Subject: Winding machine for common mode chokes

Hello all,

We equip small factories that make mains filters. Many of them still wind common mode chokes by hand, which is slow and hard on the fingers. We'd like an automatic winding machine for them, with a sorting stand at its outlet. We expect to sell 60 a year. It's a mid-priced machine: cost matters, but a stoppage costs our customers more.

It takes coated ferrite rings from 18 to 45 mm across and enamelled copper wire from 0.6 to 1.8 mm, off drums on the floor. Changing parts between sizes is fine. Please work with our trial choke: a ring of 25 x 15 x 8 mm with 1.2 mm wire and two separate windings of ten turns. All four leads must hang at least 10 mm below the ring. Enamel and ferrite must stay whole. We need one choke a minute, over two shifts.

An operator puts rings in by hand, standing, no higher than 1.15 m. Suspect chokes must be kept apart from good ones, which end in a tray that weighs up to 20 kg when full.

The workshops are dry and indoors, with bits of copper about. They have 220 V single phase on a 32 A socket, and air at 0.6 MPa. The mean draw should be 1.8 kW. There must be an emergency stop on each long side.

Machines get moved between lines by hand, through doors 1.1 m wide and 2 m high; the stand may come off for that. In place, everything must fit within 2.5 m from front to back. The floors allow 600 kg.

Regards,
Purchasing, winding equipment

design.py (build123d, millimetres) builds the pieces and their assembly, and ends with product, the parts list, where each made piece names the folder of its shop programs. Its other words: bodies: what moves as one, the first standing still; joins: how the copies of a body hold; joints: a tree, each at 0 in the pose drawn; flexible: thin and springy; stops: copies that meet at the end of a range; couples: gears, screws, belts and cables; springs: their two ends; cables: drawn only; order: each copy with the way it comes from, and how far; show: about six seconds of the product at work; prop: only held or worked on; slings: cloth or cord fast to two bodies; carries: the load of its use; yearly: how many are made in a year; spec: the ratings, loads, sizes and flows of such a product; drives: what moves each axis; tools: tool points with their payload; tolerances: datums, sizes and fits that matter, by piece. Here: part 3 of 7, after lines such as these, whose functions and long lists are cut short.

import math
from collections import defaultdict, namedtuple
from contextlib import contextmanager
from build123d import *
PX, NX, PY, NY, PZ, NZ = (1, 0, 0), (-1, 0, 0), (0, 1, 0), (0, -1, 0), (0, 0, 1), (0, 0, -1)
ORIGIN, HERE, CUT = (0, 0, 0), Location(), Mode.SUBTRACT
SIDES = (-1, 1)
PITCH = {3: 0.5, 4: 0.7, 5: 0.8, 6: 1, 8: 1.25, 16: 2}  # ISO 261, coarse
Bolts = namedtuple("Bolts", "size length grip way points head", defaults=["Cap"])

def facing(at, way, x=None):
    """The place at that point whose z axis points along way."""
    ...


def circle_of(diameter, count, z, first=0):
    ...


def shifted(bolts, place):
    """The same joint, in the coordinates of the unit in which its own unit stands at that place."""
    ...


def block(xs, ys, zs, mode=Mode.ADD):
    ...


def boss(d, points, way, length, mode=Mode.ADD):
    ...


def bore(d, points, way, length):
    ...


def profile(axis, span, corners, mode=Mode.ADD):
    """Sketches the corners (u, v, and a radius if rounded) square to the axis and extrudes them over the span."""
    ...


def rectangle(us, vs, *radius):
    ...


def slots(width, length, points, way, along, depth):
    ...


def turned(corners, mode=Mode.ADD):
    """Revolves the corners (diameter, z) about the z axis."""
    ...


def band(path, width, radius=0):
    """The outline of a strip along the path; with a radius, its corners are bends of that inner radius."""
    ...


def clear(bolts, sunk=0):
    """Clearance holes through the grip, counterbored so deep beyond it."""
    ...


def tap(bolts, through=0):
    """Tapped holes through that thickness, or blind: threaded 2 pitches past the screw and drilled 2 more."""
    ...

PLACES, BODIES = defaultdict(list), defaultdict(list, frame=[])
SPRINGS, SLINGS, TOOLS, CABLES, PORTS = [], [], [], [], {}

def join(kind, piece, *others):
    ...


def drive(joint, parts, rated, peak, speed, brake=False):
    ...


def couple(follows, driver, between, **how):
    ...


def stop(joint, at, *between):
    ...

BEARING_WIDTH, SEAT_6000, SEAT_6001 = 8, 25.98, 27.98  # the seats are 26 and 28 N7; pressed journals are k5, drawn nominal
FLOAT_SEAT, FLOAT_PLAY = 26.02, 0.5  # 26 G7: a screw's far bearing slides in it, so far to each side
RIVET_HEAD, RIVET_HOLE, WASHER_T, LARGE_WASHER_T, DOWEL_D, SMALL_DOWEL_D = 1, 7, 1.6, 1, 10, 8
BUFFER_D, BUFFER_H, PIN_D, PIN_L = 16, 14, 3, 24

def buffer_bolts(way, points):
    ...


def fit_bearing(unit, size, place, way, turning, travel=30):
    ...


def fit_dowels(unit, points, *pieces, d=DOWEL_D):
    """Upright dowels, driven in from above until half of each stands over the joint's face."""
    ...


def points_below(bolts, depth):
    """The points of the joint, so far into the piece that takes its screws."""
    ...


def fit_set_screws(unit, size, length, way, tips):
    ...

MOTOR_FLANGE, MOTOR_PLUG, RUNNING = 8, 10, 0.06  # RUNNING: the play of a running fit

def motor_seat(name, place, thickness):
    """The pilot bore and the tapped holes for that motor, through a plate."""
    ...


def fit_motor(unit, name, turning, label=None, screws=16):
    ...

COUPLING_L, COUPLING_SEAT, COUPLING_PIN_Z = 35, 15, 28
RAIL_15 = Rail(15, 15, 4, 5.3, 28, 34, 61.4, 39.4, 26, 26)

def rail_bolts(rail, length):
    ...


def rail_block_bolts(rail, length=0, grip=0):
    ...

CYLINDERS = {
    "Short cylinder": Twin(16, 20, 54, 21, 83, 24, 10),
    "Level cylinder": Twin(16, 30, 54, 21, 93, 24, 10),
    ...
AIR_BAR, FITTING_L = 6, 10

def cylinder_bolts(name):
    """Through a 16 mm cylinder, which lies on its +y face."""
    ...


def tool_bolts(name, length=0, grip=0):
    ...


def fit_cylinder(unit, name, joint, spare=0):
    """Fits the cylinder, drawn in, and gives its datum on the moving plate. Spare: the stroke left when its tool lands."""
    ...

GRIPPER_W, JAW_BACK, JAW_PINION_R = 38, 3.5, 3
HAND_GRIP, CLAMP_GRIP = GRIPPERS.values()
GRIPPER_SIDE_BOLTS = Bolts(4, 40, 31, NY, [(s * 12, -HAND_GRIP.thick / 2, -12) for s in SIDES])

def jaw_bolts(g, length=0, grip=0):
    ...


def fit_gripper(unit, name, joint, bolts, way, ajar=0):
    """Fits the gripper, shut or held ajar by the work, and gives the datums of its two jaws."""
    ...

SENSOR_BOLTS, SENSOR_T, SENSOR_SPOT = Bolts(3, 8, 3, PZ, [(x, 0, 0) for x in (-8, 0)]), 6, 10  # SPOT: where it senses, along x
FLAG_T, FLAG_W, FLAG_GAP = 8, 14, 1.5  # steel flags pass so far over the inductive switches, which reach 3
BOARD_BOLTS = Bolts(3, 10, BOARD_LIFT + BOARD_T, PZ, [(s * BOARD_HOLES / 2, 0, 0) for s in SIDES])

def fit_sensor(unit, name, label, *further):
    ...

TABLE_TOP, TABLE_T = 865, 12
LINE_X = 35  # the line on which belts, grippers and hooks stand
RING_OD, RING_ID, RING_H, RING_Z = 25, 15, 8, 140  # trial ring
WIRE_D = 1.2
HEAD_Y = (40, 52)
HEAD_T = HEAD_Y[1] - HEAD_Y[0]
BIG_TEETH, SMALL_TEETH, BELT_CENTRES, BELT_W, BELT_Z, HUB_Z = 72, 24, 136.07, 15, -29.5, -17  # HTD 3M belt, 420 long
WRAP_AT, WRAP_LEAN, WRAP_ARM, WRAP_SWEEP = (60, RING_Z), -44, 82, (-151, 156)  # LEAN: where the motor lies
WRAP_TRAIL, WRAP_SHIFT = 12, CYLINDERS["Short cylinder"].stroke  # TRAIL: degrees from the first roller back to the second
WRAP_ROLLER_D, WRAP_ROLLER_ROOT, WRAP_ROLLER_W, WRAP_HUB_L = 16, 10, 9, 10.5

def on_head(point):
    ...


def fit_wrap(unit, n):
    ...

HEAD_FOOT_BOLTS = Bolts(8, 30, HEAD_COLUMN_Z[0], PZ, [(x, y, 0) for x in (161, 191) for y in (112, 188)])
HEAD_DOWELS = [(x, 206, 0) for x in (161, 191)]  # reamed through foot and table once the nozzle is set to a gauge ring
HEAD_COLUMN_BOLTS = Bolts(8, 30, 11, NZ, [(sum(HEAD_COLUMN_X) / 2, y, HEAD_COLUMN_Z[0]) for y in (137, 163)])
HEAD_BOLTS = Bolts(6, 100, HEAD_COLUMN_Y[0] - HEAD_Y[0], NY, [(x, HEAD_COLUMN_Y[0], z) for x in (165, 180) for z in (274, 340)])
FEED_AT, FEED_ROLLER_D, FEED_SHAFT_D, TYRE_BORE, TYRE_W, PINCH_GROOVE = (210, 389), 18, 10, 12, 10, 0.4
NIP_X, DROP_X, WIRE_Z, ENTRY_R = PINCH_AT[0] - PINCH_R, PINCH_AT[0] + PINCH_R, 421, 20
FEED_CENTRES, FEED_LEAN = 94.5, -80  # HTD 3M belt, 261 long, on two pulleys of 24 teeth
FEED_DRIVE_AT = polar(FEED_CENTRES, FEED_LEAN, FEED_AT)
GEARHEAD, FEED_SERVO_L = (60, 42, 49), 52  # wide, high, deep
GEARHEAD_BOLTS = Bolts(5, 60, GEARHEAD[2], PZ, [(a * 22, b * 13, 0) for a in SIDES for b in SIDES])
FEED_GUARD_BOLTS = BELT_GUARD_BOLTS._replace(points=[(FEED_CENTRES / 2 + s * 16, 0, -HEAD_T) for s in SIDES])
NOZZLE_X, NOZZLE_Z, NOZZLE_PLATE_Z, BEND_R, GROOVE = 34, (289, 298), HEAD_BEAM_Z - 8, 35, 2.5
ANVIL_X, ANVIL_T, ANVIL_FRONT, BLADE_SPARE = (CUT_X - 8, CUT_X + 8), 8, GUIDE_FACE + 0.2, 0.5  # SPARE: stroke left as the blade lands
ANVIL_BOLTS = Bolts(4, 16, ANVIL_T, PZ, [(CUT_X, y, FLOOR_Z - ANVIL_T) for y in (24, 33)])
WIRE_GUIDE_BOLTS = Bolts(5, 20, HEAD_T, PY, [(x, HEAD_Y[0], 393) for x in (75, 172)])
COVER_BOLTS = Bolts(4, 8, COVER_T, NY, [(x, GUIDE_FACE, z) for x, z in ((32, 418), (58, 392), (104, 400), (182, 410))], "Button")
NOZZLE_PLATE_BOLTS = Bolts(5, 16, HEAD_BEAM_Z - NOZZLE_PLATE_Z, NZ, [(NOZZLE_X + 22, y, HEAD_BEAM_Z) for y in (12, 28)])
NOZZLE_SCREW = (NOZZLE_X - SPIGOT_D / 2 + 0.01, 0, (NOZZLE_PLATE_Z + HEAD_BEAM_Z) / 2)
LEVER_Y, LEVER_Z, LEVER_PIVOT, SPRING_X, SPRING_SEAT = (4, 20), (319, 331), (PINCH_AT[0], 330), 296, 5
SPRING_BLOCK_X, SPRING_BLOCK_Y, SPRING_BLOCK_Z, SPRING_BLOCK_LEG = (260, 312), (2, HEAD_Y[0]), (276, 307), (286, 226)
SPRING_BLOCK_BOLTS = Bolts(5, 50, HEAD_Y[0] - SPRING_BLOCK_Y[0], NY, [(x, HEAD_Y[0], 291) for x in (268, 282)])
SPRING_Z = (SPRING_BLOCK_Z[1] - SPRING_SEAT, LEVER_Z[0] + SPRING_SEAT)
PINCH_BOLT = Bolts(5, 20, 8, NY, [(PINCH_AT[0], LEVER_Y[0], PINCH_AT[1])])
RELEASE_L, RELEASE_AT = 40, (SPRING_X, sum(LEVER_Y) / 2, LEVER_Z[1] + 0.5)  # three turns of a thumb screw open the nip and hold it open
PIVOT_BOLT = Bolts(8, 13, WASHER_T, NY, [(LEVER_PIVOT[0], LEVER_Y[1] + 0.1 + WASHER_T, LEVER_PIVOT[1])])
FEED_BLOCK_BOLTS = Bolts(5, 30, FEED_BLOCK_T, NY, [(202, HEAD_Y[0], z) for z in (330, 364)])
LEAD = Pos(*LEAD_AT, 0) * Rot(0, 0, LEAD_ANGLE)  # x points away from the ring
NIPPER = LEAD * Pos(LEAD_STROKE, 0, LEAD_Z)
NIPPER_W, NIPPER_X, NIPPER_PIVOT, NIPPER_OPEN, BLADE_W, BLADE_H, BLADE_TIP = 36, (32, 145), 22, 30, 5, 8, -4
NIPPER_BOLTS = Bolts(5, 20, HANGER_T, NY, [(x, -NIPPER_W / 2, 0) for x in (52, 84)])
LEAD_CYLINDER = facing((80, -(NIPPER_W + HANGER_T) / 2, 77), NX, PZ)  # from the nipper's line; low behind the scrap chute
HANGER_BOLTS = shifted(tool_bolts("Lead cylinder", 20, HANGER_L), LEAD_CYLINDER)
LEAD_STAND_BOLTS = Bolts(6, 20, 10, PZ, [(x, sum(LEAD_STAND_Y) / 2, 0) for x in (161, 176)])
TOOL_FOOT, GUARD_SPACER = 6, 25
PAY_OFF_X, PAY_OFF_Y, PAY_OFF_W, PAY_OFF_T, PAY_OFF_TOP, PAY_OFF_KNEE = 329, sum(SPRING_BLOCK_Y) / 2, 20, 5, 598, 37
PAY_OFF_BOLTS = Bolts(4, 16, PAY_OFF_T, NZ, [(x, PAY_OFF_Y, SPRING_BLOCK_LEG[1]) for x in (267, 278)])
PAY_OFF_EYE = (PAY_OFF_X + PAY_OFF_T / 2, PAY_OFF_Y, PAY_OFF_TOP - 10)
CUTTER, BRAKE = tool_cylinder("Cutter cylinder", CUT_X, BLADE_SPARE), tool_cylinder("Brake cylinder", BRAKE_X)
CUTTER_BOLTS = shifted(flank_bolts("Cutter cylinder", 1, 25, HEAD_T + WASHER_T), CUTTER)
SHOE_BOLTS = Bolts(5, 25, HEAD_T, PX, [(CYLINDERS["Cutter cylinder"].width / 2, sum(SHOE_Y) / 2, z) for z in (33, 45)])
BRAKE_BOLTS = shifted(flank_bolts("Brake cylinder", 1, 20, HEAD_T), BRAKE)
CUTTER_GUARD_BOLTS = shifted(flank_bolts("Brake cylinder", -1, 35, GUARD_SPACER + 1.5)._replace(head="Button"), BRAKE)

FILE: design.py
def make_pay_off_mast():
    z, left = SPRING_BLOCK_LEG[1] - PAY_OFF_T / 2, SPRING_BLOCK_X[0]
    path = [(PAY_OFF_X, PAY_OFF_TOP), (PAY_OFF_X, z + PAY_OFF_KNEE), (PAY_OFF_X - PAY_OFF_KNEE, z), (left, z)]
    with BuildPart() as mast:
        profile("y", [PAY_OFF_Y + s * PAY_OFF_W / 2 for s in SIDES], band(path, PAY_OFF_T, 2 * PAY_OFF_T))
        bore(6, [PAY_OFF_EYE], NX, PAY_OFF_T)
        clear(PAY_OFF_BOLTS)
    return mast.part


def make_wire_eyelet():
    with BuildPart() as eyelet:
        turned([(4.5, -1.5), (9, -1.5), (9, 0), (5.95, 0), (5.95, PAY_OFF_T), (5, PAY_OFF_T), (3, 2.5), (3, 1)])
    return eyelet.part


# ---------------------------------------------------------------- tail brake, in front of the wrap's plane

TAIL_AT, TAIL_PIN_D, TAIL_SEAT, TAIL_PIN_TIP = (120, 168), 14, 10, 3.5  # AT: inside the wrap rollers' circle; the arm passes behind the TIP
TAIL_CARRIER_Y, TAIL_SPARE, LEVEL = (-22, -12), 1.5, CYLINDERS["Level cylinder"]  # SPARE: stroke left as the shoe meets the pin
TAIL_GAP = LEVEL.stroke - TAIL_SPARE  # the open shoe stands outside the rollers' circle
TAIL_BRAKE = facing((64, TAIL_CARRIER_Y[0] - LEVEL.thick / 2, 232), NX, PZ)
TAIL_PLATE_Y, TAIL_PLATE_Z, TAIL_SHOE_Z, TAIL_SHOE_T, TAIL_LIP = (-51, -45), (164, 207), (160, 178), 16, 6
TAIL_BRACKET_BOLTS = shifted(tool_bolts("Level cylinder", 20, 12), TAIL_BRAKE)
TAIL_BRACKET_X = [TAIL_BRACKET_BOLTS.points[0][0] - x for x in (TAIL_BRACKET_BOLTS.grip, 0)]
TAIL_PLATE_BOLTS = Bolts(4, 12, 6, NY, [(sum(TAIL_BRACKET_X) / 2, TAIL_PLATE_Y[1], z) for z in (180, 200)], "Button")
TAIL_SHOE_BOLTS = Bolts(4, 20, 6, NY, [(x, TAIL_PLATE_Y[1], 170) for x in (78, 96)], "Button")
FENCE_R, FENCE_T, FENCE_ARC, FENCE_Y = WRAP_ARM + WRAP_ROLLER_D / 2 + 2, 8, (-66, 8), (-10, WRAP_SHIFT + 6)
PULLER_X, PULLER_Y, PULLER_Z, PULLER_W, PULLER_BORE = 92, -28, 104, 28, 20
PULLER_CAP, PULLER_SLIDE_L, PULLER_STROKE, PULLER_SLIDE_T = 25, 70, 125, 6
PULLER, PULLER_L = Pos(PULLER_X, PULLER_Y, PULLER_Z), 2 * PULLER_CAP + PULLER_SLIDE_L + PULLER_STROKE
PULLER_BOLTS = Bolts(5, 30, 22.5, PZ, [(x + s * 6, 0, 0) for x in (PULLER_CAP / 2, PULLER_L - PULLER_CAP / 2) for s in SIDES])
PULLER_STAND_X, PULLER_STAND_T, PULLER_BEAM_H = 255, 20, 14
PULLER_STAND_BOLTS = Bolts(6, 20, 10, PZ, [(PULLER_STAND_X + s * 36, PULLER_Y, 0) for s in SIDES])
FENCE_BOLTS = Bolts(4, 25, 14, PY, [(x, PULLER_Y + PULLER_STAND_T / 2, PULLER_Z - PULLER_BEAM_H / 2) for x in (164, 178)])
TAIL_CARRIER_BOLTS = Bolts(5, 16, 8, PZ, [(PULLER_CAP + PULLER_SLIDE_L / 2 + s * 16, 0, PULLER_W + PULLER_SLIDE_T) for s in SIDES])

def make_puller_stand():  # its beam reaches over the wrap servo and the index gear
    foot, under, left, right = PULLER_STAND_BOLTS.grip, PULLER_Z - PULLER_BEAM_H, PULLER_X, PULLER_X + PULLER_L
    flank = [(45, 0), (45, foot), (20, foot, 8), (20, under, 15)]
    with BuildPart() as stand:
        ends = [(right, under), (right, PULLER_Z), (left, PULLER_Z), (left, under)]
        profile("y", [PULLER_Y + s * PULLER_STAND_T / 2 for s in SIDES], [(PULLER_STAND_X + u, *rest) for u, *rest in flank] + ends + [(PULLER_STAND_X - u, *rest) for u, *rest in flank[::-1]])
        clear(PULLER_STAND_BOLTS)
        tap(FENCE_BOLTS, PULLER_STAND_T)
        tap(shifted(PULLER_BOLTS, PULLER), PULLER_BEAM_H)
    return stand.part


def make_puller_cylinder():
    half, run = PULLER_W / 2, (PULLER_CAP, PULLER_L - PULLER_CAP)
    with BuildPart() as barrel:
        profile("x", (0, PULLER_L), rectangle((-half, half), (0, PULLER_W), 1.5))
        bore(PULLER_BORE, [(run[0], 0, half)], PX, run[1] - run[0])
        block(run, (-3.03, 3.03), (half, PULLER_W), CUT)  # the slot, drawn without its sealing bands
        boss(9, [(PULLER_L, s * 7, half) for s in SIDES], PX, FITTING_L)
        clear(PULLER_BOLTS, sunk=6)
    return barrel.part


def make_puller_slide():
    half, length = PULLER_W / 2, (PULLER_CAP, PULLER_CAP + PULLER_SLIDE_L)
    with BuildPart() as slide:
        boss(PULLER_BORE - RUNNING, [(length[0], 0, half)], PX, PULLER_SLIDE_L)  # piston
        block(length, (-3, 3), (half, PULLER_W + 1))
        block(length, (-half, half), (PULLER_W + RUNNING / 2, PULLER_W + PULLER_SLIDE_T))
        tap(TAIL_CARRIER_BOLTS, 10)
    return slide.part


def make_tail_carrier():  # open to the right, where the shoe passes
    bolts, (x, z), seat = shifted(TAIL_CARRIER_BOLTS, PULLER), TAIL_AT, TAIL_BRAKE.position
    low, left, (under, top) = bolts.points[0][2], PULLER_X + PULLER_CAP, (seat.Z + s * LEVEL.width / 2 for s in SIDES)
    base, right = low + bolts.grip, left + PULLER_SLIDE_L
    post = [(x + 10, base + 8, 4), (x + 10, top, 4), (seat.X + 6, top, 2), (seat.X + 6, under, 2), (x - 14, under, 6), (x - 14, low, 4)]
    with BuildPart() as carrier:
        profile("y", TAIL_CARRIER_Y, [(right, low), (right, base + 4), *post])
        block((left, right), (PULLER_Y - PULLER_W / 2, TAIL_CARRIER_Y[0]), (low, base))
        bore(TAIL_SEAT, [(x, TAIL_CARRIER_Y[0], z)], PY, TAIL_CARRIER_Y[1] - TAIL_CARRIER_Y[0])
        tap(shifted(cylinder_bolts("Level cylinder"), TAIL_BRAKE), TAIL_CARRIER_Y[1] - TAIL_CARRIER_Y[0])
        clear(bolts)
    return carrier.part


def make_tail_bracket():
    with BuildPart() as bracket:
        block(TAIL_BRACKET_X, (TAIL_PLATE_Y[1], TAIL_CARRIER_Y[0]), (TAIL_PLATE_BOLTS.points[0][2] - 6, TAIL_BRAKE.position.Z + LEVEL.width / 2 - 1))
        clear(TAIL_BRACKET_BOLTS)
        tap(TAIL_PLATE_BOLTS)
    return bracket.part


def make_tail_plate():  # its left end stops short of the grippers' lane
    low, top = TAIL_PLATE_Z
    with BuildPart() as plate:
        profile("y", TAIL_PLATE_Y, [(*corner, 2) for corner in ((22, top), (22, low + 14), (40, low), (102, low), (124, low + 20), (124, top))])
        for bolts in (TAIL_PLATE_BOLTS, TAIL_SHOE_BOLTS):
            clear(bolts)
    return plate.part


def make_tail_shoe():  # its slanted lip gathers the wire and closes over the pin's tip, so that the wire can't slip off
    face, front, tip = TAIL_AT[0] + TAIL_PIN_D / 2 + TAIL_GAP, TAIL_PLATE_Y[1], TAIL_PIN_TIP + 0.5
    left, back, neck = TAIL_SHOE_BOLTS.points[0][0] - 8, face + 20, face + 6
    jaw = [(back, tip + 6, 3), (face - TAIL_LIP, tip + 6), (face - TAIL_LIP, tip + 4), (face, tip, 2.1), (face, -6), (neck, -10, 4)]
    with BuildPart() as shoe:
        profile("z", TAIL_SHOE_Z, [(left, front), (back, front, 3), *jaw, (neck, front + TAIL_SHOE_T, 4), (left, front + TAIL_SHOE_T)])
        tap(TAIL_SHOE_BOLTS, TAIL_SHOE_T)
    return shoe.part


def make_tail_fence():  # deeper than the wrap slide's stroke; a long tail runs over its round upper end
    (first, last), (x, y, z), right = FENCE_ARC, FENCE_BOLTS.points[0], FENCE_BOLTS.points[1][0] + 8
    lug, back = (z - 6.5, z + 6.5), y + FENCE_BOLTS.grip
    with BuildPart() as fence:
        with BuildSketch(Plane.XZ.offset(-FENCE_Y[0])) as outline:
            with BuildLine(mode=Mode.PRIVATE) as middle:
                CenterArc(WRAP_AT, FENCE_R + FENCE_T / 2, first, last - first)
            SlotArc(middle.edge(), FENCE_T)
        extrude(outline.sketch, FENCE_Y[1] - FENCE_Y[0], dir=PY)
        root, rib = WRAP_AT[0] + FENCE_R - 6.5, x - 5
        profile("z", lug, [(root, y), (right, y), (right, back), (rib, back), (root + 6, FENCE_Y[1]), (root, FENCE_Y[1])])
        clear(FENCE_BOLTS)
    return fence.part


def make_tail_pin():  # polished; z = 0 on the carrier's back
    d, tight, root, nose = TAIL_PIN_D, TAIL_SEAT + 0.04, TAIL_CARRIER_Y[0] - TAIL_CARRIER_Y[1] + 0.5, TAIL_PIN_TIP - TAIL_CARRIER_Y[1]
    with BuildPart() as pin:
        turned([(0, root), (tight - 1, root), (tight, root + 0.5), (tight, 0), (d, 0), (d, nose - 0.5), (d - 1, nose), (0, nose)])
    return pin.part


def fit_tail_puller(unit, n):
    puller, seat = f"tail puller {n}", unit.at(PULLER)
    with unit.aside(f"puller stand {n}", PZ, 2, (0, -50, 0), (0, 0, 200)):
        unit.fit("Puller stand", PZ)
        unit.bolt_on("Tail fence", FENCE_BOLTS, travel=20)
    unit.screw(PULLER_STAND_BOLTS)
    slide = seat.joint(puller, "slide", (PULLER_CAP + PULLER_SLIDE_L / 2, 0, PULLER_W / 2), PX, (0, PULLER_STROKE))
    parts = seat.put([seat.copy("Puller cylinder"), slide.copy("Puller cylinder slide")], PZ)
    seat.screw(PULLER_BOLTS, (0, 0, 10), (0, -100, 0))
    push = math.floor(math.pi * PULLER_BORE**2 / 4 * AIR_BAR / 10)
    drive(puller, parts, push, push, 500)
    for end in (0, PULLER_STROKE):
        stop(puller, end, *parts)
    seat.ports(puller, PX, *[(PULLER_L + FITTING_L, s * 7, PULLER_W / 2) for s in SIDES], (PULLER_L, 0, PULLER_W - 4))


def fit_tail_brake(unit, n):
    brake, carriage = f"tail brake {n}", unit.at(body=f"tail puller {n}")
    with unit.aside(f"tail carrier {n}", PZ, 40):
        join("press", carriage.fit("Tail carrier", PZ), pin := carriage.fit("Tail pin", PY, facing((TAIL_AT[0], TAIL_CARRIER_Y[1], TAIL_AT[1]), PY), travel=20))
    carriage.at(PULLER).screw(TAIL_CARRIER_BOLTS)
    rods = unit.at(body=fit_cylinder(carriage.at(TAIL_BRAKE), "Level cylinder", brake, TAIL_SPARE).body)
    rods.bolt_on("Tail bracket", TAIL_BRACKET_BOLTS, travel=15)
    with unit.aside(f"tail shoe {n}", NY, 70):
        shoe = rods.fit("Tail shoe", PY)
        rods.bolt_on("Tail plate", TAIL_SHOE_BOLTS)
    rods.screw(TAIL_PLATE_BOLTS)
    stop(brake, TAIL_GAP, shoe, pin)


# ---------------------------------------------------------------- mast: datum under the wire's drop to the feed; its pulleys lie in x = 0
# The wire rises from its drum on the floor through the pay-off mast's eyelet and the blade's, runs round the three pulleys,
# which stand in one plane

MASTS = [Pos(DROP_X, 0, 0) * Rot(0, 0, -turn) for turn in (21, 25)]  # first and second station; each wire passes clear of the operator box
PULLEY_W, PULLEY_D, PULLEY_ROOT, PULLEY_FRAME_T, CROSS_Z = 14, 26, 18, 5, (436, 448)
PULLEY_R, PULLEY_FACE = (PULLEY_ROOT + WIRE_D) / 2, -PULLEY_W / 2  # R: of the wire round it
PULLEYS = [(-200, 476), (-119, 538), (-PULLEY_R, 468)]  # in the wire's order
MAST_W, MAST_Y, MAST_H = 16, -104, 466
MAST_X = PULLEY_FACE - PULLEY_FRAME_T - MAST_W / 2
MAST_FOOT_BOLTS = Bolts(6, 16, 8, PZ, [(MAST_X + s * 24, MAST_Y, 0) for s in SIDES])
MAST_BOLTS = Bolts(5, 16, PULLEY_FRAME_T, PX, [(MAST_X + MAST_W / 2, MAST_Y, z) for z in (430, 454)])
PULLEY_BOLTS = Bolts(5, 20, PULLEY_W, PX, [(PULLEY_FACE, y, z) for y, z in PULLEYS])
TENSIONER = facing((PULLEY_FACE, -4, sum(CROSS_Z) / 2), PX)
BLADE_Y, BLADE_TOP, BLADE_SLOT = (-180, -180 + PAY_OFF_T), 532, (472, 496)
BLADE_EYE = (0, BLADE_Y[1], BLADE_TOP - 16)


def make_mast():
    with BuildPart() as mast:
        block((MAST_X - MAST_W / 2, MAST_X + MAST_W / 2), (MAST_Y - MAST_W / 2, MAST_Y + MAST_W / 2), (MAST_FOOT_BOLTS.grip, MAST_H))
        tap(MAST_BOLTS, MAST_W)
    return mast.part


def make_mast_foot():
    with BuildPart() as foot:
        profile("z", (0, MAST_FOOT_BOLTS.grip), rectangle((MAST_X - 35, MAST_X + 35), (MAST_Y - 18, MAST_Y + 18), 4))
        clear(MAST_FOOT_BOLTS)
    return foot.part


def make_pulley_frame():  # the flat cross bar, with an upright for each pulley
    (low, top), sheet, half = CROSS_Z, (PULLEY_FACE - PULLEY_FRAME_T, PULLEY_FACE), 8
    with BuildPart() as frame:
        profile("x", sheet, rectangle((PULLEYS[0][0] - half, half), CROSS_Z))
        for y, z in PULLEYS:
            profile("x", sheet, [(y - half, low), (y + half, low), (y + half, z + half, 6), (y - half, z + half, 6)])
        profile("x", sheet, rectangle((PULLEYS[1][0] - half, MAST_Y + half), (MAST_BOLTS.points[0][2] - half, MAST_H)))
        clear(MAST_BOLTS)
        tap(PULLEY_BOLTS, PULLEY_FRAME_T)
        bore(5, [TENSIONER.position], NX, PULLEY_FRAME_T)
    return frame.part


def make_guide_blade():  # the wire comes in through the eyelet in its point, and leaves the first pulley through its slot
    (low, top), left, right = CROSS_Z, PULLEY_FACE - PULLEY_FRAME_T, 10
    point = [(right, BLADE_SLOT[1], 20), (3.5, BLADE_TOP, 3), (-3.5, BLADE_TOP, 3), (left, BLADE_SLOT[1] - 8, 20)]
    with BuildPart() as blade:
        profile("y", BLADE_Y, [(left, top), (PULLEY_FACE, top), (PULLEY_FACE, low), (right, top, 4), *point])
        slots(5, BLADE_SLOT[1] - BLADE_SLOT[0], [(0, BLADE_Y[0], sum(BLADE_SLOT) / 2)], PY, PZ, PAY_OFF_T)
        bore(6, [BLADE_EYE], NY, PAY_OFF_T)
    return blade.part


def make_wire_pulley():  # turns on its own bearing; drawn in one piece
    w, d, root = PULLEY_W, PULLEY_D, PULLEY_ROOT
    with BuildPart() as pulley:
        turned([(5, 0), (9, 0), (9, 1), (d, 1), (d, 3), (root, 6), (root, w - 6), (d, w - 3), (d, w - 1), (9, w - 1), (9, w), (5, w)])
    return pulley.part


def make_wire_tensioner():  # two felt discs under a sprung knob, on a stud; drawn in one piece
    near, far = (PULLEY_W / 2 + s * WIRE_D / 2 for s in SIDES)
    discs = [(10, 0), (10, 2), (20, 2), (20, near), (6, near), (6, far), (20, far), (20, far + 4)]
    with BuildPart() as tensioner:
        turned([(0, -6), (5, -6), (5, 0), *discs, (12, far + 4), (12, far + 7), (16, far + 7), (16, far + 13), (0, far + 13)])
    return tensioner.part


def fit_mast(unit, n):
    with unit.aside(f"mast {n}", PZ, 40):
        join("weld", unit.fit("Mast foot", PZ), unit.fit("Mast", PZ))
    unit.screw(MAST_FOOT_BOLTS)
    with unit.aside(f"pulley frame {n}", PX, 30):
        join("weld", unit.fit("Pulley frame", PX), blade := unit.fit("Guide blade", PZ))
        join("glue", blade, unit.fit("Wire eyelet", PY, facing(BLADE_EYE, NY), travel=15))
        unit.put([unit.copy("Wire pulley", facing(p, PX)) for p in PULLEY_BOLTS.points], PX, 20)
        unit.screw(PULLEY_BOLTS)
        unit.fit("Wire tensioner", PX, TENSIONER, travel=10)
    unit.screw(MAST_BOLTS)


def fit_lead_nipper(unit, n):
    line, name = unit.at(LEAD), f"lead nipper {n}"
    line.bolt_on("Lead stand", LEAD_STAND_BOLTS, travel=40)
    hanger = line.at(body=fit_cylinder(line.at(LEAD_CYLINDER), "Lead cylinder", f"lead slide {n}").body)
    with line.aside(name, PZ, 60):
        hanger.fit("Nipper hanger", NY)
        head = unit.at(NIPPER, hanger.body)
        pivot = Pos(NIPPER_PIVOT, 0, 0)
        jaw = head.joint(name, "hinge", pivot.position, PZ, (0, NIPPER_OPEN))
        jaw = jaw.at(pivot * Rot(0, 0, -NIPPER_OPEN) * pivot.inverse())
        parts = head.put([head.copy("Lead nipper"), jaw.copy("Lead nipper blade"), head.copy("Lead nipper pad", Rot(0, 0, 180)), jaw.copy("Lead nipper pad")], PY, 40)[:2]
        head.screw(NIPPER_BOLTS)
    hanger.screw(HANGER_BOLTS)
    drive(name, parts, 12.8, 12.8, 600)
    stop(name, NIPPER_OPEN, *parts)
    head.ports(name, PX, *[(NIPPER_X[1] + FITTING_L, s * 8, 0) for s in SIDES])


def fit_feed(unit, n):
    name, seat, drive_seat = f"feed {n}", unit.at(on_head(FEED_AT)), unit.at(on_head(FEED_DRIVE_AT))
    shaft, output = seat.joint(name, "hinge", (0, 0, BEARING_WIDTH), PZ), drive_seat.joint(f"{name} motor", "hinge", (0, 0, 20), PZ)
    with seat.aside(f"{name} block", PZ, 60):
        spindle = shaft.fit("Feed shaft", PZ)
        for z in (BEARING_WIDTH, 0):
            join("press", spindle, fit_bearing(seat, 6000, Pos(0, 0, z), NZ, shaft.body, 50)[0])
        seat.fit("Feed block", PZ, travel=50)
        join("glue", spindle, tyre := shaft.fit("Feed tyre", PZ, Pos(0, 0, HEAD_Y[0] - TYRE_W / 2), travel=20))
    unit.screw(FEED_BLOCK_BOLTS)
    motor = drive_seat.put([drive_seat.copy("Feed gearhead"), output.copy("Feed output"), drive_seat.copy("Feed servo")], PZ, 60)[:2]
    drive_seat.screw(GEARHEAD_BOLTS)
    drive_seat.ports(name, NY, (0, -GEARHEAD[1] / 2 - FEED_SERVO_L - MOTOR_PLUG, GEARHEAD[2] - GEARHEAD[0] / 2))
    pulleys = output.fit("Motor pulley", NZ, travel=30), shaft.fit("Feed pulley", NZ, travel=30)
    for pulley, axle in zip(pulleys, (motor[1], spindle)):
        join("clamp", pulley, axle)
    couple(output.body, name, pulleys, belt=seat.lay("Feed belt", Pos(0, 0, BELT_Z) * Rot(0, 0, FEED_LEAN)))
    seat.at(Rot(0, 0, FEED_LEAN)).bolt_on("Feed belt guard", FEED_GUARD_BOLTS, travel=30)
    drive(name, motor, 1.35, 4, 3600)  # 140 N and 600 mm/s at the wire

    with unit.aside(f"spring block {n}", NY, 60):
        unit.fit("Spring block", NY)
        join("glue", unit.bolt_on("Pay-off mast", PAY_OFF_BOLTS, way=PX), unit.fit("Wire eyelet", PX, facing(PAY_OFF_EYE, NX), travel=15))
    unit.screw(SPRING_BLOCK_BOLTS)
    ends = [(SPRING_X, sum(LEVER_Y) / 2, z) for z in SPRING_Z]
    spring = unit.fit("Pinch spring", PZ, Pos(ends[0]), travel=20)
    yoke = unit.joint(f"pinch lever {n}", "hinge", (LEVER_PIVOT[0], sum(LEVER_Y) / 2, LEVER_PIVOT[1]), PY, (0, 2.5))
    pivot = unit.at(facing(PIVOT_BOLT.points[0], NY))
    pivot.fit("Hardened washer M8", PZ, travel=20)
    yoke.fit("Pinch lever", PZ, travel=30)
    pivot.fit("Pivot screw", PZ, Pos(0, 0, WASHER_T), travel=35)
    unit.joint(f"nip release {n}", "screw", RELEASE_AT, NZ, (0, 1080), pitch=PITCH[5]).fit("Thumb screw", PZ, Pos(RELEASE_AT), travel=RELEASE_L + 2)
    axle = yoke.at(facing(PINCH_BOLT.points[0], NY))
    _, pinch = axle.put([axle.copy("Pinch roller hub"), axle.joint(f"pinch roller {n}", "hinge", (0, 0, 4), PZ).copy("Pinch roller")], PZ, 20)
    yoke.screw(PINCH_BOLT)
    SPRINGS.append({"copy": spring, "from": [unit.body, unit.point(ends[0])], "to": [yoke.body, unit.point(ends[1])]})
    stop(yoke.body, 0, pinch, tyre)  # drawn shut, though the wire in the nip lifts it by 0.8
    couple(f"pinch roller {n}", f"feed {n}", (pinch, tyre), friction=True)


def fit_head(unit, n, bench):
    with unit.aside(f"head column {n}", PZ):
        unit.fit("Head column", PZ)
        foot = unit.bolt_on("Head foot", HEAD_COLUMN_BOLTS)
    unit.screw(HEAD_FOOT_BOLTS)
    fit_dowels(unit, HEAD_DOWELS, foot, bench)
    fit_wrap(unit, n)
    fit_tail_puller(unit, n)
    fit_lead_nipper(unit, n)
    fit_tail_brake(unit, n)
    unit.fit("Head spacer", NY, travel=20)
    unit.bolt_on("Head plate", HEAD_BOLTS, way=PZ)
    fit_feed(unit, n)

    with unit.aside(f"wire guide {n}", NY, 50):
        unit.fit("Wire guide", NY)
        anvil = unit.bolt_on("Cutter anvil", ANVIL_BOLTS)
        unit.bolt_on("Guide cover", COVER_BOLTS)
        unit.bolt_on("Nozzle plate", NOZZLE_PLATE_BOLTS)
        nozzle = unit.fit("Nozzle", NZ, Pos(NOZZLE_X, 0, 0))
        join("glue", nozzle, unit.fit("Nozzle liner", NZ, Pos(NOZZLE_X, 0, 0)))
        fit_set_screws(unit, 4, 8, NX, [NOZZLE_SCREW])
        join("glue", nozzle, unit.fit("Tail deflector", NZ, Pos(NOZZLE_X, 0, 0)))
    unit.screw(WIRE_GUIDE_BOLTS)
    unit.at(CUTTER).bolt_on("Cutter shoe", SHOE_BOLTS, way=NZ, travel=40)
    tools = {}
    for name, place, cylinder, tool, spare in ((f"cutter {n}", CUTTER, "Cutter cylinder", "Cutter blade", BLADE_SPARE), (f"wire brake {n}", BRAKE, "Brake cylinder", "Wire brake pad", 0)):
        with unit.at(place).aside(name, NZ, 40):
            tools[name] = fit_cylinder(unit.at(place), cylinder, name, spare).bolt_on(tool, tool_bolts(cylinder, 16, TOOL_FOOT))
    stop(f"cutter {n}", CYLINDERS["Cutter cylinder"].stroke - BLADE_SPARE, tools[f"cutter {n}"], anvil)
    unit.put([unit.copy("Washer M6", facing(p, PY)) for p in points_below(CUTTER_BOLTS, -HEAD_T)], PY, 10)
    for bolts in (CUTTER_BOLTS, BRAKE_BOLTS):
        unit.screw(bolts)
    unit.put([unit.copy("Guard spacer", facing(p, NY)) for p in CUTTER_GUARD_BOLTS.points], NY, 20)
    unit.bolt_on("Cutter guard", CUTTER_GUARD_BOLTS)
    fit_mast(unit.at(MASTS[n - 1]), n)


# ================================================================ ball screw drive: shoulder on z = 0, thread along +z, seat on x = -SCREW_H

SCREW_D, SCREW_H, SCREW_MOTOR_Z, SCREW_END_Z, NUT_L, NUT_FLANGE, MOTOR_PLATE_T = 16, 24, -86, -51, 50, 10, 10
FIXED_Z, RETAINER_T, FLOAT_LIP, FLOAT_T = (-2 * BEARING_WIDTH, 4), 4, 2, 12  # LIP: from the housing's face to the bearing
FIXED_BOLTS = Bolts(6, 45, 34, PX, [(-SCREW_H, s * 23, -6) for s in SIDES])
FIXED_PROUD = 0.3  # the pair of bearings stands so far out of its block, so that the retainer clamps the outer rings
FIXED_FACE = FIXED_Z[0] + FIXED_PROUD
RETAINER_BOLTS = Bolts(4, 12, RETAINER_T + FIXED_PROUD, NZ, [(a * 13, b * 13, FIXED_FACE) for a in SIDES for b in SIDES])
FLOAT_BOLTS = Bolts(5, 45, 36, PX, [(-SCREW_H, s * 23, FLOAT_T / 2) for s in SIDES])
NUT_BOLTS = Bolts(5, 20, NUT_FLANGE, PZ, circle_of(38, 4, 0, 45))  # z = 0 under the nut's flange
NUT_HOUSING_BOLTS = Bolts(5, 16, 6.5, PX, [(SCREW_H, s * 21, z) for s in SIDES for z in (-8, -32)])


def screw_threads(length, lead):
    return [{"male": True, "d": SCREW_D, "pitch": lead, "from": [0, 0, 0], "to": [0, 0, length]}, {"male": True, "d": 12, "pitch": 1, "from": [0, 0, -36], "to": [0, 0, -20]}]


def nut_threads(lead):
    return [{"male": False, "d": SCREW_D, "pitch": lead, "from": [0, 0, NUT_FLANGE - NUT_L], "to": [0, 0, NUT_FLANGE]}]


def make_ball_screw(length):
    with BuildPart() as screw:
        turned([(0, SCREW_END_Z), (10, SCREW_END_Z), (10, -36), (12, -36), (12, 0), (SCREW_D, 0), (SCREW_D, length - 0.8), (14.4, length), (10, length), (10, length + BEARING_WIDTH), (0, length + BEARING_WIDTH)])
    return screw.part


def make_ball_nut():
    with BuildPart() as nut:
        turned([(SCREW_D, NUT_FLANGE - NUT_L), (27.98, NUT_FLANGE - NUT_L), (27.98, 0), (48, 0), (48, NUT_FLANGE), (SCREW_D, NUT_FLANGE)])
        block((-20, 20), (-24, 24), (-NUT_L, NUT_FLANGE), Mode.INTERSECT)
        clear(NUT_BOLTS)
    return nut.part


def make_bearing_nut():
    with BuildPart() as nut:
        turned([(12.1, FIXED_Z[0]), (17, FIXED_Z[0]), (17, -22), (22, -22), (22, -30), (12, -30), (12, -22), (12.1, -22)])
        block((-12, 12), (-9.5, 9.5), (-30, 0), Mode.INTERSECT)
    return nut.part


def make_bearing_block():
    with BuildPart() as housing:
        block((-SCREW_H, 20), (-30, 30), (FIXED_FACE, FIXED_Z[1]))
        bore(28, [(0, 0, FIXED_FACE)], PZ, -FIXED_FACE)
        bore(23, [ORIGIN], PZ, FIXED_Z[1])
        clear(FIXED_BOLTS, sunk=10)
        tap(RETAINER_BOLTS)
    return housing.part


def make_bearing_retainer():
    with BuildPart() as retainer:
        profile("z", (FIXED_Z[0] - RETAINER_T, FIXED_Z[0]), rectangle((-19.5, 19.5), (-19.5, 19.5), 4))
        bore(23, [(0, 0, FIXED_Z[0])], NZ, RETAINER_T)
        clear(RETAINER_BOLTS)
    return retainer.part


def floating_seat(place, depth):
    lip = FLOAT_LIP - FLOAT_PLAY
    bore(21, [place.position], place.z_axis.direction, lip)
    bore(FLOAT_SEAT, [(place * Pos(0, 0, lip)).position], place.z_axis.direction, depth - lip)


def make_floating_block():
    with BuildPart() as housing:
        profile("z", (0, FLOAT_T), [(-SCREW_H, -30), (12, -30), (12, -17, 3), (18, -11), (18, 11), (12, 17, 3), (12, 30), (-SCREW_H, 30)])
        floating_seat(HERE, FLOAT_T)
        clear(FLOAT_BOLTS)
    return housing.part


def make_nut_housing():
    with BuildPart() as housing:
        block((3 - SCREW_H, SCREW_H), (-27, 27), (NUT_FLANGE - NUT_L, 0))
        bore(28, [ORIGIN], NZ, NUT_L - NUT_FLANGE)
        tap(NUT_BOLTS)
        tap(NUT_HOUSING_BOLTS)
    return housing.part


def fit_screw_drive(unit, slide, kind, length, lead, nut_z, ends):
    """Builds the screw with its bearings and nut on the bench, and sets it down on its seat."""
    spindle, nut = unit.joint(slide + " screw", "hinge", (0, 0, -BEARING_WIDTH), PZ), unit.at(Pos(0, 0, nut_z), slide)
    with unit.aside(slide + " screw", PX):
        screw, ball_nut = unit.put([spindle.copy(kind + " ball screw"), nut.copy(kind + " ball nut")], PZ)
        nut.fit("Nut housing", NZ, travel=nut_z - SCREW_END_Z + 10)
        nut.screw(NUT_BOLTS)
        ends()
        with unit.aside(slide + " fixed bearing", NZ, 70):
            housing = unit.fit("Bearing block", NZ)
            rings = [fit_bearing(unit, 6001, Pos(0, 0, -k * BEARING_WIDTH), NZ, spindle.body) for k in (1, 2)]
            unit.bolt_on("Bearing retainer", RETAINER_BOLTS)
        spindle.fit("Bearing nut", NZ, travel=40)
        coupling = spindle.fit("Coupling", NZ, Pos(0, 0, SCREW_END_Z + COUPLING_SEAT - COUPLING_L), travel=20)
        inner, _ = fit_bearing(unit, 6000, Pos(0, 0, length), PZ, spindle.body)
    unit.screw(FIXED_BOLTS)
    join("press", screw, inner)
    join("clamp", coupling, screw)
    couple(spindle.body, slide, (screw, ball_nut), ratio=360 / lead, unit=True)
    return spindle.body, coupling, ball_nut, f"Nut housing-{len(PLACES['Nut housing'])}"


# ================================================================ lift: datum on the back of its base, at the lower end

LIFT_X, LIFT_Z, LIFT_L, LIFT_W, LIFT_FLOOR, LIFT_END_T = -112, 1047, 216, 107, 12, 10
LIFT_STROKE, LIFT_LEAD, LIFT_BUFFER, LIFT_RAIL_L, LIFT_RAIL_Y, LIFT_SCREW_Y, LIFT_BLOCK_Z = 70, 5, 8, 160, -30.5, 17, 88
LIFT_RISE, LIFT_DEEP, LIFT_WALL, LIFT_GROOVES = 40, 28, 5, (14, 21)  # RISE: of its stroke, what lies above home
LIFT_SHOULDER = LIFT_L + MOTOR_PLATE_T + SCREW_MOTOR_Z
LIFT_THREAD = LIFT_SHOULDER + FLOAT_LIP
LIFT_SCREW = facing((LIFT_FLOOR + SCREW_H, LIFT_SCREW_Y, LIFT_SHOULDER), NZ)
LIFT_NUT_Z = FIXED_Z[1] + LIFT_BUFFER + LIFT_RISE + NUT_L - NUT_FLANGE
LIFT_RAIL, LIFT_BLOCK = (facing((LIFT_FLOOR, LIFT_RAIL_Y, z), PX, PZ) for z in (LIFT_RAIL_L / 2, LIFT_BLOCK_Z))
LIFT_BOLTS = Bolts(6, 16, 5.5, PX, [(0, s * 38, z) for s in SIDES for z in (38, 196)])
LIFT_END_BOLTS = Bolts(5, 20, LIFT_END_T, NZ, [(LIFT_FLOOR / 2, s * 44, 0) for s in SIDES])
LIFT_TOP_BOLTS = Bolts(5, 20, MOTOR_PLATE_T, PZ, [(LIFT_FLOOR / 2, y, LIFT_L) for y in (-44, -22)])
SLIDE_X, SLIDE_Y, SLIDE_Z = (LIFT_FLOOR + 2 * SCREW_H, 72), (-53, 46), (48, 161)
SLIDE_BLOCK_BOLTS = shifted(rail_block_bolts(RAIL_15, 30, 25), LIFT_BLOCK)
SLIDE_NUT_BOLTS = shifted(NUT_HOUSING_BOLTS, LIFT_SCREW * Pos(0, 0, LIFT_NUT_Z))
CHEEK_BOLTS = Bolts(5, 16, 8, NY, [(x, SLIDE_Y[0], z) for x, z in ((52, 62), (52, 88), (52, 128), (66, 128), (52, 150), (66, 150))])
CHEEK_Y = SLIDE_Y[0] - CHEEK_BOLTS.grip
CHEEK_SPAN, CHEEK_PAD_X, CHEEK_PADS, CHEEK_PAD_T = (30, 136), (44, 77), ((52, 98), (119, 158)), 6
LIFT_SWITCH = facing((7, -LIFT_W / 2, 80), NY, NZ)  # the lift's home switch
LIFT_FLAG_BOLTS = Bolts(3, 8, 2, NY, [(36, CHEEK_Y, z) for z in (104, 140)])
SEATING = facing((106, CHEEK_Y - 10.5, 41), NZ, NX)
CARRIER_Z, CARRIER_BOLTS = (21, 31), tool_bolts("Seating cylinder", 12, 5.5)
GRIPPER_Y = CHEEK_Y - 21 + GRIPPER_SIDE_BOLTS.grip + HAND_GRIP.thick / 2
TRANSFER_GRIPPER = facing((LINE_X - LIFT_X, GRIPPER_Y, sum(CARRIER_Z) / 2 - 12), NZ, NX)
FINGER_BOLTS, FINGER_SHOULDER, FINGER_L, FINGER_TIP, FINGER_W = jaw_bolts(HAND_GRIP, 10, 5), 16.5, 23.5, (0.5, 5.1), 5
FINGER_TAPER = (2, 3)  # across and along: the shut tips find a bore that is 4 off their middle


def lift_section():
    """The extruded channel of the lift, with two grooves along each flank."""
    half = LIFT_W / 2
    grooves = [corner for x in LIFT_GROOVES for corner in ((x - 1, half), (x - 1, half - 1.5), (x + 1, half - 1.5), (x + 1, half))]
    flank = [(0, half - 1), (1, half), *grooves, (LIFT_DEEP - 1, half), (LIFT_DEEP, half - 1), (LIFT_DEEP, half - LIFT_WALL), (LIFT_FLOOR, half - LIFT_WALL)]
    return flank + [(x, -y) for x, y in flank[::-1]]

def make_lift_base():
    with BuildPart() as base:
        profile("z", (0, LIFT_L), lift_section()[::-1])
        clear(LIFT_BOLTS, sunk=LIFT_FLOOR)
        for bolts in (shifted(rail_bolts(RAIL_15, LIFT_RAIL_L), LIFT_RAIL), shifted(FIXED_BOLTS, LIFT_SCREW)):
            tap(bolts, LIFT_FLOOR)
        for bolts in (LIFT_END_BOLTS, LIFT_TOP_BOLTS, shifted(SENSOR_BOLTS, LIFT_SWITCH)):
            tap(bolts)
    return base.part


def make_lift_flag():
    (x, _, top), vane, z = LIFT_FLAG_BOLTS.points[1], LIFT_SWITCH.position.X - 5, LIFT_SWITCH.position.Z - SENSOR_SPOT
    with BuildPart() as flag:
        profile("y", (CHEEK_Y - LIFT_FLAG_BOLTS.grip, CHEEK_Y), [(*corner, 2) for corner in ((vane, z - 7), (x + 5, z - 7), (x + 5, top + 8), (x - 5, top + 8), (x - 5, z + 7), (vane, z + 7))])
        clear(LIFT_FLAG_BOLTS)
    return flag.part


def make_lift_end_plate():
    with BuildPart() as plate:
        profile("z", (-LIFT_END_T, 0), rectangle((0, 58), (-LIFT_W / 2, LIFT_W / 2), 2))
        floating_seat(LIFT_SCREW * Pos(0, 0, LIFT_SHOULDER), LIFT_END_T)
        clear(LIFT_END_BOLTS)
    return plate.part


def make_lift_motor_plate():
    with BuildPart() as plate:
        profile("z", (LIFT_L, LIFT_L + MOTOR_PLATE_T), rectangle((0, 68), (-LIFT_W / 2, LIFT_W / 2), 2))
        motor_seat("Lift servo", LIFT_SCREW * Pos(0, 0, SCREW_MOTOR_Z), MOTOR_PLATE_T)
        clear(LIFT_TOP_BOLTS)
    return plate.part


def make_lift_slide():
    with BuildPart() as slide:
        block(SLIDE_X, SLIDE_Y, SLIDE_Z)
        block((LIFT_FLOOR + RAIL_15.top, SLIDE_X[0]), (SLIDE_Y[0], LIFT_RAIL_Y + RAIL_15.wide / 2), (SLIDE_Z[0] + 6, SLIDE_Z[1]))
        clear(SLIDE_BLOCK_BOLTS, sunk=7)
        clear(SLIDE_NUT_BOLTS, sunk=6)
        tap(CHEEK_BOLTS)
    return slide.part


def make_lift_cheek():
    with BuildPart() as cheek:
        profile("y", (CHEEK_Y, SLIDE_Y[0]), rectangle(CHEEK_SPAN, SLIDE_Z, 2))
        for pad in CHEEK_PADS:
            profile("y", (CHEEK_Y - CHEEK_PAD_T, CHEEK_Y), rectangle(CHEEK_PAD_X, pad, 2))
        clear(CHEEK_BOLTS, sunk=CHEEK_PAD_T)
        tap(LIFT_FLAG_BOLTS, CHEEK_BOLTS.grip)
        tap(shifted(cylinder_bolts("Seating cylinder"), SEATING), CHEEK_BOLTS.grip)
    return cheek.part


def make_gripper_carrier():
    back = GRIPPER_Y - HAND_GRIP.thick / 2
    with BuildPart() as carrier:
        profile("z", CARRIER_Z, rectangle((78, LINE_X - LIFT_X + GRIPPER_W / 2), (back - GRIPPER_SIDE_BOLTS.grip, back), 2))
        clear(shifted(CARRIER_BOLTS, SEATING), sunk=5)
        clear(shifted(GRIPPER_SIDE_BOLTS, TRANSFER_GRIPPER))
    return carrier.part


def make_transfer_finger(taper=True):  # spreads in the bore, which leaves the outside to the ring clamp; changed with the ring's size
    (inner, outer), face, high, w = FINGER_TIP, HAND_GRIP.face, HAND_GRIP.high, FINGER_W / 2
    back, half = face + FINGER_BOLTS.grip, [(7, 0.5), (7, high + 0.5), (w, high + 5, 4), (w, FINGER_L - 1), (w - 1, FINGER_L)]
    with BuildPart() as finger:
        profile("x", (inner, back), half + [(-u, *rest) for u, *rest in half[::-1]])
        block((inner, face), (-7, 7), (0, high + 0.5), CUT)
        block((outer + 3.2, back), (-7, 7), (high + 4.5, FINGER_L), CUT)  # clears the ring clamp
        block((outer, back), (-7, 7), (FINGER_SHOULDER, FINGER_L), CUT)
        if taper:
            profile("y", (-w, w), [(outer, FINGER_L - FINGER_TAPER[1]), (outer, FINGER_L), (outer - FINGER_TAPER[0], FINGER_L)], CUT)
        clear(FINGER_BOLTS)
    return finger.part


def fit_lift(unit, tag):
    name = f"lift {tag}"
    slide = unit.joint(name, "slide", LIFT_BLOCK.position + Vector(10, 0, 0), PZ, (LIFT_RISE - LIFT_STROKE, LIFT_RISE))
    unit.bolt_on("Lift base", LIFT_BOLTS)
    unit.bolt_on("Lift rail", shifted(rail_bolts(RAIL_15, LIFT_RAIL_L), LIFT_RAIL), LIFT_RAIL)
    slide.fit("Lift rail block", PZ, LIFT_BLOCK, travel=100)
    seat, buffers = unit.at(LIFT_SCREW), []

    def ends():
        buffers.append(seat.fit("Ring buffer", NZ, Pos(0, 0, FIXED_Z[1])))
        buffers.append(seat.fit("Ring buffer", PZ, Pos(0, 0, LIFT_SHOULDER - LIFT_BUFFER), travel=30))
        buffers.append(unit.fit("Lift end plate", NZ, travel=30))

    spindle, coupling, nut, _ = fit_screw_drive(seat, name, "Lift", LIFT_THREAD, LIFT_LEAD, LIFT_NUT_Z, ends)
    unit.screw(LIFT_END_BOLTS)
    join("glue", buffers[0], f"Bearing block-{len(PLACES['Bearing block'])}")
    join("glue", buffers[1], buffers[2])
    stop(name, LIFT_RISE, nut, buffers[0])
    stop(name, LIFT_RISE - LIFT_STROKE, nut, buffers[1])
    unit.bolt_on("Lift motor plate", LIFT_TOP_BOLTS)
    motor = fit_motor(seat.at(Pos(0, 0, SCREW_MOTOR_Z)), "Lift servo", spindle, name)
    join("clamp", coupling, motor[1])
    drive(name, motor, 700, 2100, 200, brake=True)
    slide.bolt_on("Lift slide", SLIDE_BLOCK_BOLTS)
    slide.screw(SLIDE_NUT_BOLTS)
    with slide.aside(f"hand {tag}", PX):
        slide.fit("Lift cheek", NY)
        plate = fit_cylinder(slide.at(SEATING), "Seating cylinder", f"seating slide {tag}")
        hand = unit.at(body=plate.body)
        hand.fit("Gripper carrier", NZ, travel=15)
        plate.screw(CARRIER_BOLTS)
        for jaw in fit_gripper(hand.at(TRANSFER_GRIPPER), "Gripper", f"gripper {tag}", GRIPPER_SIDE_BOLTS, PY):
            finger = jaw.bolt_on("Transfer finger", FINGER_BOLTS, travel=15)
    slide.screw(CHEEK_BOLTS, (0, -30, 0), (200, 0, 0))
    fit_sensor(unit.at(LIFT_SWITCH), "Proximity switch", name + " switch", (0, 0, 45), (0, 250, 0))
    slide.bolt_on("Lift flag", LIFT_FLAG_BOLTS, travel=15)
    TOOLS.append({"on": finger, "at": jaw.point((FINGER_TIP[1], 0, FINGER_SHOULDER + RING_H / 2)), "payload_kg": 0.25})


# ================================================================ gantry: datum on the floor, as the cabinet's

BEAM_X, BEAM_Y, BEAM_Z = (-187, -172), (62, 1176), (1050, 1312)
TRAVERSE_LEAD, TRAVERSE_RAIL_L, TRAVERSE_THREAD, TRAVERSE_RAIL_Z = 16, 1060, 1018, (1075, 1285)
TRAVERSE_SHOULDER = BEAM_Y[1] + MOTOR_PLATE_T + SCREW_MOTOR_Z
Carriage = namedtuple("Carriage", "gripper_y reach screw_z flag_z lane loop_y anchor_y")  # reach: the gripper's y at both ends
CARRIAGES = {"A": Carriage(205, (95, 805), 1145, 1106, -169, 190, 500), "B": Carriage(700, (395, 1005), 1215, 1254, -218, 600, 825)}
REACH_SPARE = 5  # from the last working place to the buffer
TRAVERSE_RAILS = [facing((BEAM_X[1], 600, z), PX, PY) for z in TRAVERSE_RAIL_Z]
GANTRY_POST_Y, GANTRY_POST_X, GANTRY_POST_L, GANTRY_BASE_T = (BEAM_Y[0], 1096), (-204, -164), 70, 20
POST_BEAM_BOLTS = Bolts(8, 20, 8.5, NX, [(BEAM_X[0], y, z) for y in (20, 52) for z in (1105, 1255)])
POST_BASE_BOLTS = Bolts(8, 30, 11, NZ, [(sum(GANTRY_POST_X) / 2, y, TABLE_TOP + GANTRY_BASE_T) for y in (16, 54)])
GANTRY_BASE_BOLTS = Bolts(8, 30, GANTRY_BASE_T, PZ, [(x, y, TABLE_TOP) for x, y in ((-245, -26), (-212, -26), (-245, 56), (-220, 56))])
END_PLATE_Y = (BEAM_Y[0] - 12, BEAM_Y[0])
END_PLATE_SUNK = [Bolts(8, 20, 3.5, NY, [(sum(BEAM_X) / 2, BEAM_Y[0], 1268)]), Bolts(8, 20, 3.5, NY, [(-195.5, BEAM_Y[0], 1085)])]
END_PLATE_BOLTS = Bolts(6, 25, 12, NY, [(-195.5, BEAM_Y[0], z) for z in (1058, 1286)])
END_PLATE_TOP_HOLES = Bolts(5, 8, 0, PZ, [(x, sum(END_PLATE_Y) / 2, 1320) for x in (-199, -184)])
BOX_END_T, END_BLOCK_T = 5, 14
END_BLOCKS = {"Upper": ((-254, -211), (1236, 1286)), "Middle": ((-224, -208), (1146, 1201)), "Lower": ((-268, -238), (1065, 1118))}
END_BLOCK_BOLTS = {name: Bolts(4, 12, 6, PY, [(sum(xs) / 2, END_PLATE_Y[0], z) for z in (zs[0] + 14, zs[1] - 14)]) for name, (xs, zs) in END_BLOCKS.items()}
BOX_BOLTS = Bolts(5, 12, 7, NY, [(x, BEAM_Y[0], z) for x, z in ((-220, 1296), (-222, 1226), (-234, 1129))])
MOTOR_END_BOLTS = Bolts(6, 25, MOTOR_PLATE_T, PY, [(sum(BEAM_X) / 2, BEAM_Y[1], z) for z in (1092, 1268)])
SADDLE_W, SADDLE_Z = 100, (1055, 1305)
SADDLE_BLOCKS = [facing((BEAM_X[1], 0, z), PX, PY) for z in TRAVERSE_RAIL_Z]
SADDLE_BOLTS = [shifted(rail_block_bolts(RAIL_15, 30, 25), place) for place in SADDLE_BLOCKS]
HOME_SWITCHES = [facing((BEAM_X[1], c.reach[0] + REACH_SPARE - GRIPPER_Y + (SADDLE_W + FLAG_T) / 2 + SENSOR_SPOT, c.flag_z), PX, NY) for c in CARRIAGES.values()]
HOME_LEAD_HOLES = [place.position + Vector(0, 37, 0) for place in HOME_SWITCHES]
SADDLE_FLAGS = [facing((LIFT_X - 6, SADDLE_W / 2, c.flag_z), PY, NX) for c in CARRIAGES.values()]
SADDLE_FLAG_REACH = SADDLE_FLAGS[0].position.X - BEAM_X[1] - SENSOR_T - FLAG_GAP
SADDLE_BUFFERS = [buffer_bolts((0, s, 0), [(-130, s * SADDLE_W / 2, 1280)]) for s in SIDES[::-1]]  # they meet before the lifts do
CHAIN_W, CHAIN_H, CHAIN_R, CHAIN_WALL, CHAIN_PITCH, CHAIN_TONGUE, TONGUE_SHEET, TRAY_T, ARM_T = 44, 22, 68, 1.5, 42, 20, 2, 5, 4
CHAIN_Z, CHAIN_END_Y = BEAM_Z[1] + TRAY_T, 30  # the moving end lies CHAIN_END_Y behind the saddle's middle
ARM_BOLTS = Bolts(5, 12, ARM_T, PZ, [(-136, y, SADDLE_Z[1]) for y in (-30, -5)])
TRAY_BOLTS = Bolts(5, 12, TRAY_T, PZ, [(sum(BEAM_X) / 2, y, BEAM_Z[1]) for y in (100, 600, 900)], "Button")
VALVE_BOX_X, VALVE_BOX_Y, VALVE_BOX_Z, VALVE_PLATE_T = (-321, GANTRY_POST_X[0]), (BEAM_Y[0], 400), (1117, 1326), 8
VALVE_PLATE_BOLTS = Bolts(6, 20, VALVE_PLATE_T, NX, [(GANTRY_POST_X[0], 36, z) for z in (1150, 1210, 1285)])
VALVE_FACE = GANTRY_POST_X[0] - VALVE_PLATE_T
VALVE_Y, VALVE_PITCH, VALVE_Z = 145, 10.5, 1190
HEAD_TOOLS = ("cutter", "wire brake", "lead slide", "lead nipper", "wrap slide", "tail brake", "tail puller")
VALVES = ["sorter lift", "sorter slide", *[f"{name} {n}" for n in (2, 1) for name in HEAD_TOOLS],
          "ring clamp 2", "ring clamp 1", "seating slide A", "gripper A", "seating slide B", "gripper B"]
VALVE_BOLTS = Bolts(4, 16, 10, NX, [(VALVE_FACE, y, z) for y in (135, 375) for z in (1200, 1260)])
VALVE_COVER_BOLTS = Bolts(4, 8, 1.5, PZ, [(VALVE_FACE + VALVE_PLATE_T / 2, y, VALVE_BOX_Z[1] - 1.5) for y in (150, 370)], "Button")
GANTRY_BOARD = facing((sum(GANTRY_POST_X) / 2, 0, 1022), NY)


def traverse_screw(tag):
    return facing((BEAM_X[1] + SCREW_H, TRAVERSE_SHOULDER, CARRIAGES[tag].screw_z), NY)


def saddle_nut_bolts(tag):
    return shifted(NUT_HOUSING_BOLTS, facing((BEAM_X[1] + SCREW_H, (NUT_FLANGE - NUT_L) / 2, CARRIAGES[tag].screw_z), NY))


def traverse_buffers(tag):
    c, half = CARRIAGES[tag], (NUT_L - NUT_FLANGE + BUFFER_D) / 2
    return buffer_bolts(PX, [(BEAM_X[1], y - GRIPPER_Y, c.screw_z) for y in (c.reach[0] - half - NUT_FLANGE, c.reach[1] + half)])


def chain_ends(tag):
    """The screws of the chain's fixed end, and those of its moving end on a saddle at y = 0."""
    c = CARRIAGES[tag]
    return [Bolts(4, 6, TONGUE_SHEET, PZ, [(c.lane + s * 17, y + CHAIN_TONGUE / 2, z) for s in SIDES]) for y, z in ((c.anchor_y, CHAIN_Z), (CHAIN_END_Y, CHAIN_Z + 2 * CHAIN_R))]


def make_gantry_base():
    with BuildPart() as base:
        profile("z", (TABLE_TOP, TABLE_TOP + GANTRY_BASE_T), rectangle((-259, -159), (-42, GANTRY_POST_L + 2), 2))
        clear(GANTRY_BASE_BOLTS)
        clear(POST_BASE_BOLTS, sunk=10)
    return base.part


def make_gantry_post():
    near = Pos(0, -BEAM_Y[0], 0)
    with BuildPart() as post:
        block(GANTRY_POST_X, (0, GANTRY_POST_L), (TABLE_TOP + GANTRY_BASE_T, SADDLE_Z[1]))
        block((BEAM_X[0], GANTRY_POST_X[1]), (0, GANTRY_POST_L), (BEAM_Z[0], SADDLE_Z[1]), CUT)
        clear(POST_BEAM_BOLTS, sunk=9)
        tap(VALVE_PLATE_BOLTS, BEAM_X[0] - GANTRY_POST_X[0])
        for bolts in (POST_BASE_BOLTS, shifted(END_PLATE_SUNK[1], near), shifted(END_PLATE_BOLTS, near), shifted(BOARD_BOLTS, GANTRY_BOARD)):
            tap(bolts)
    return post.part
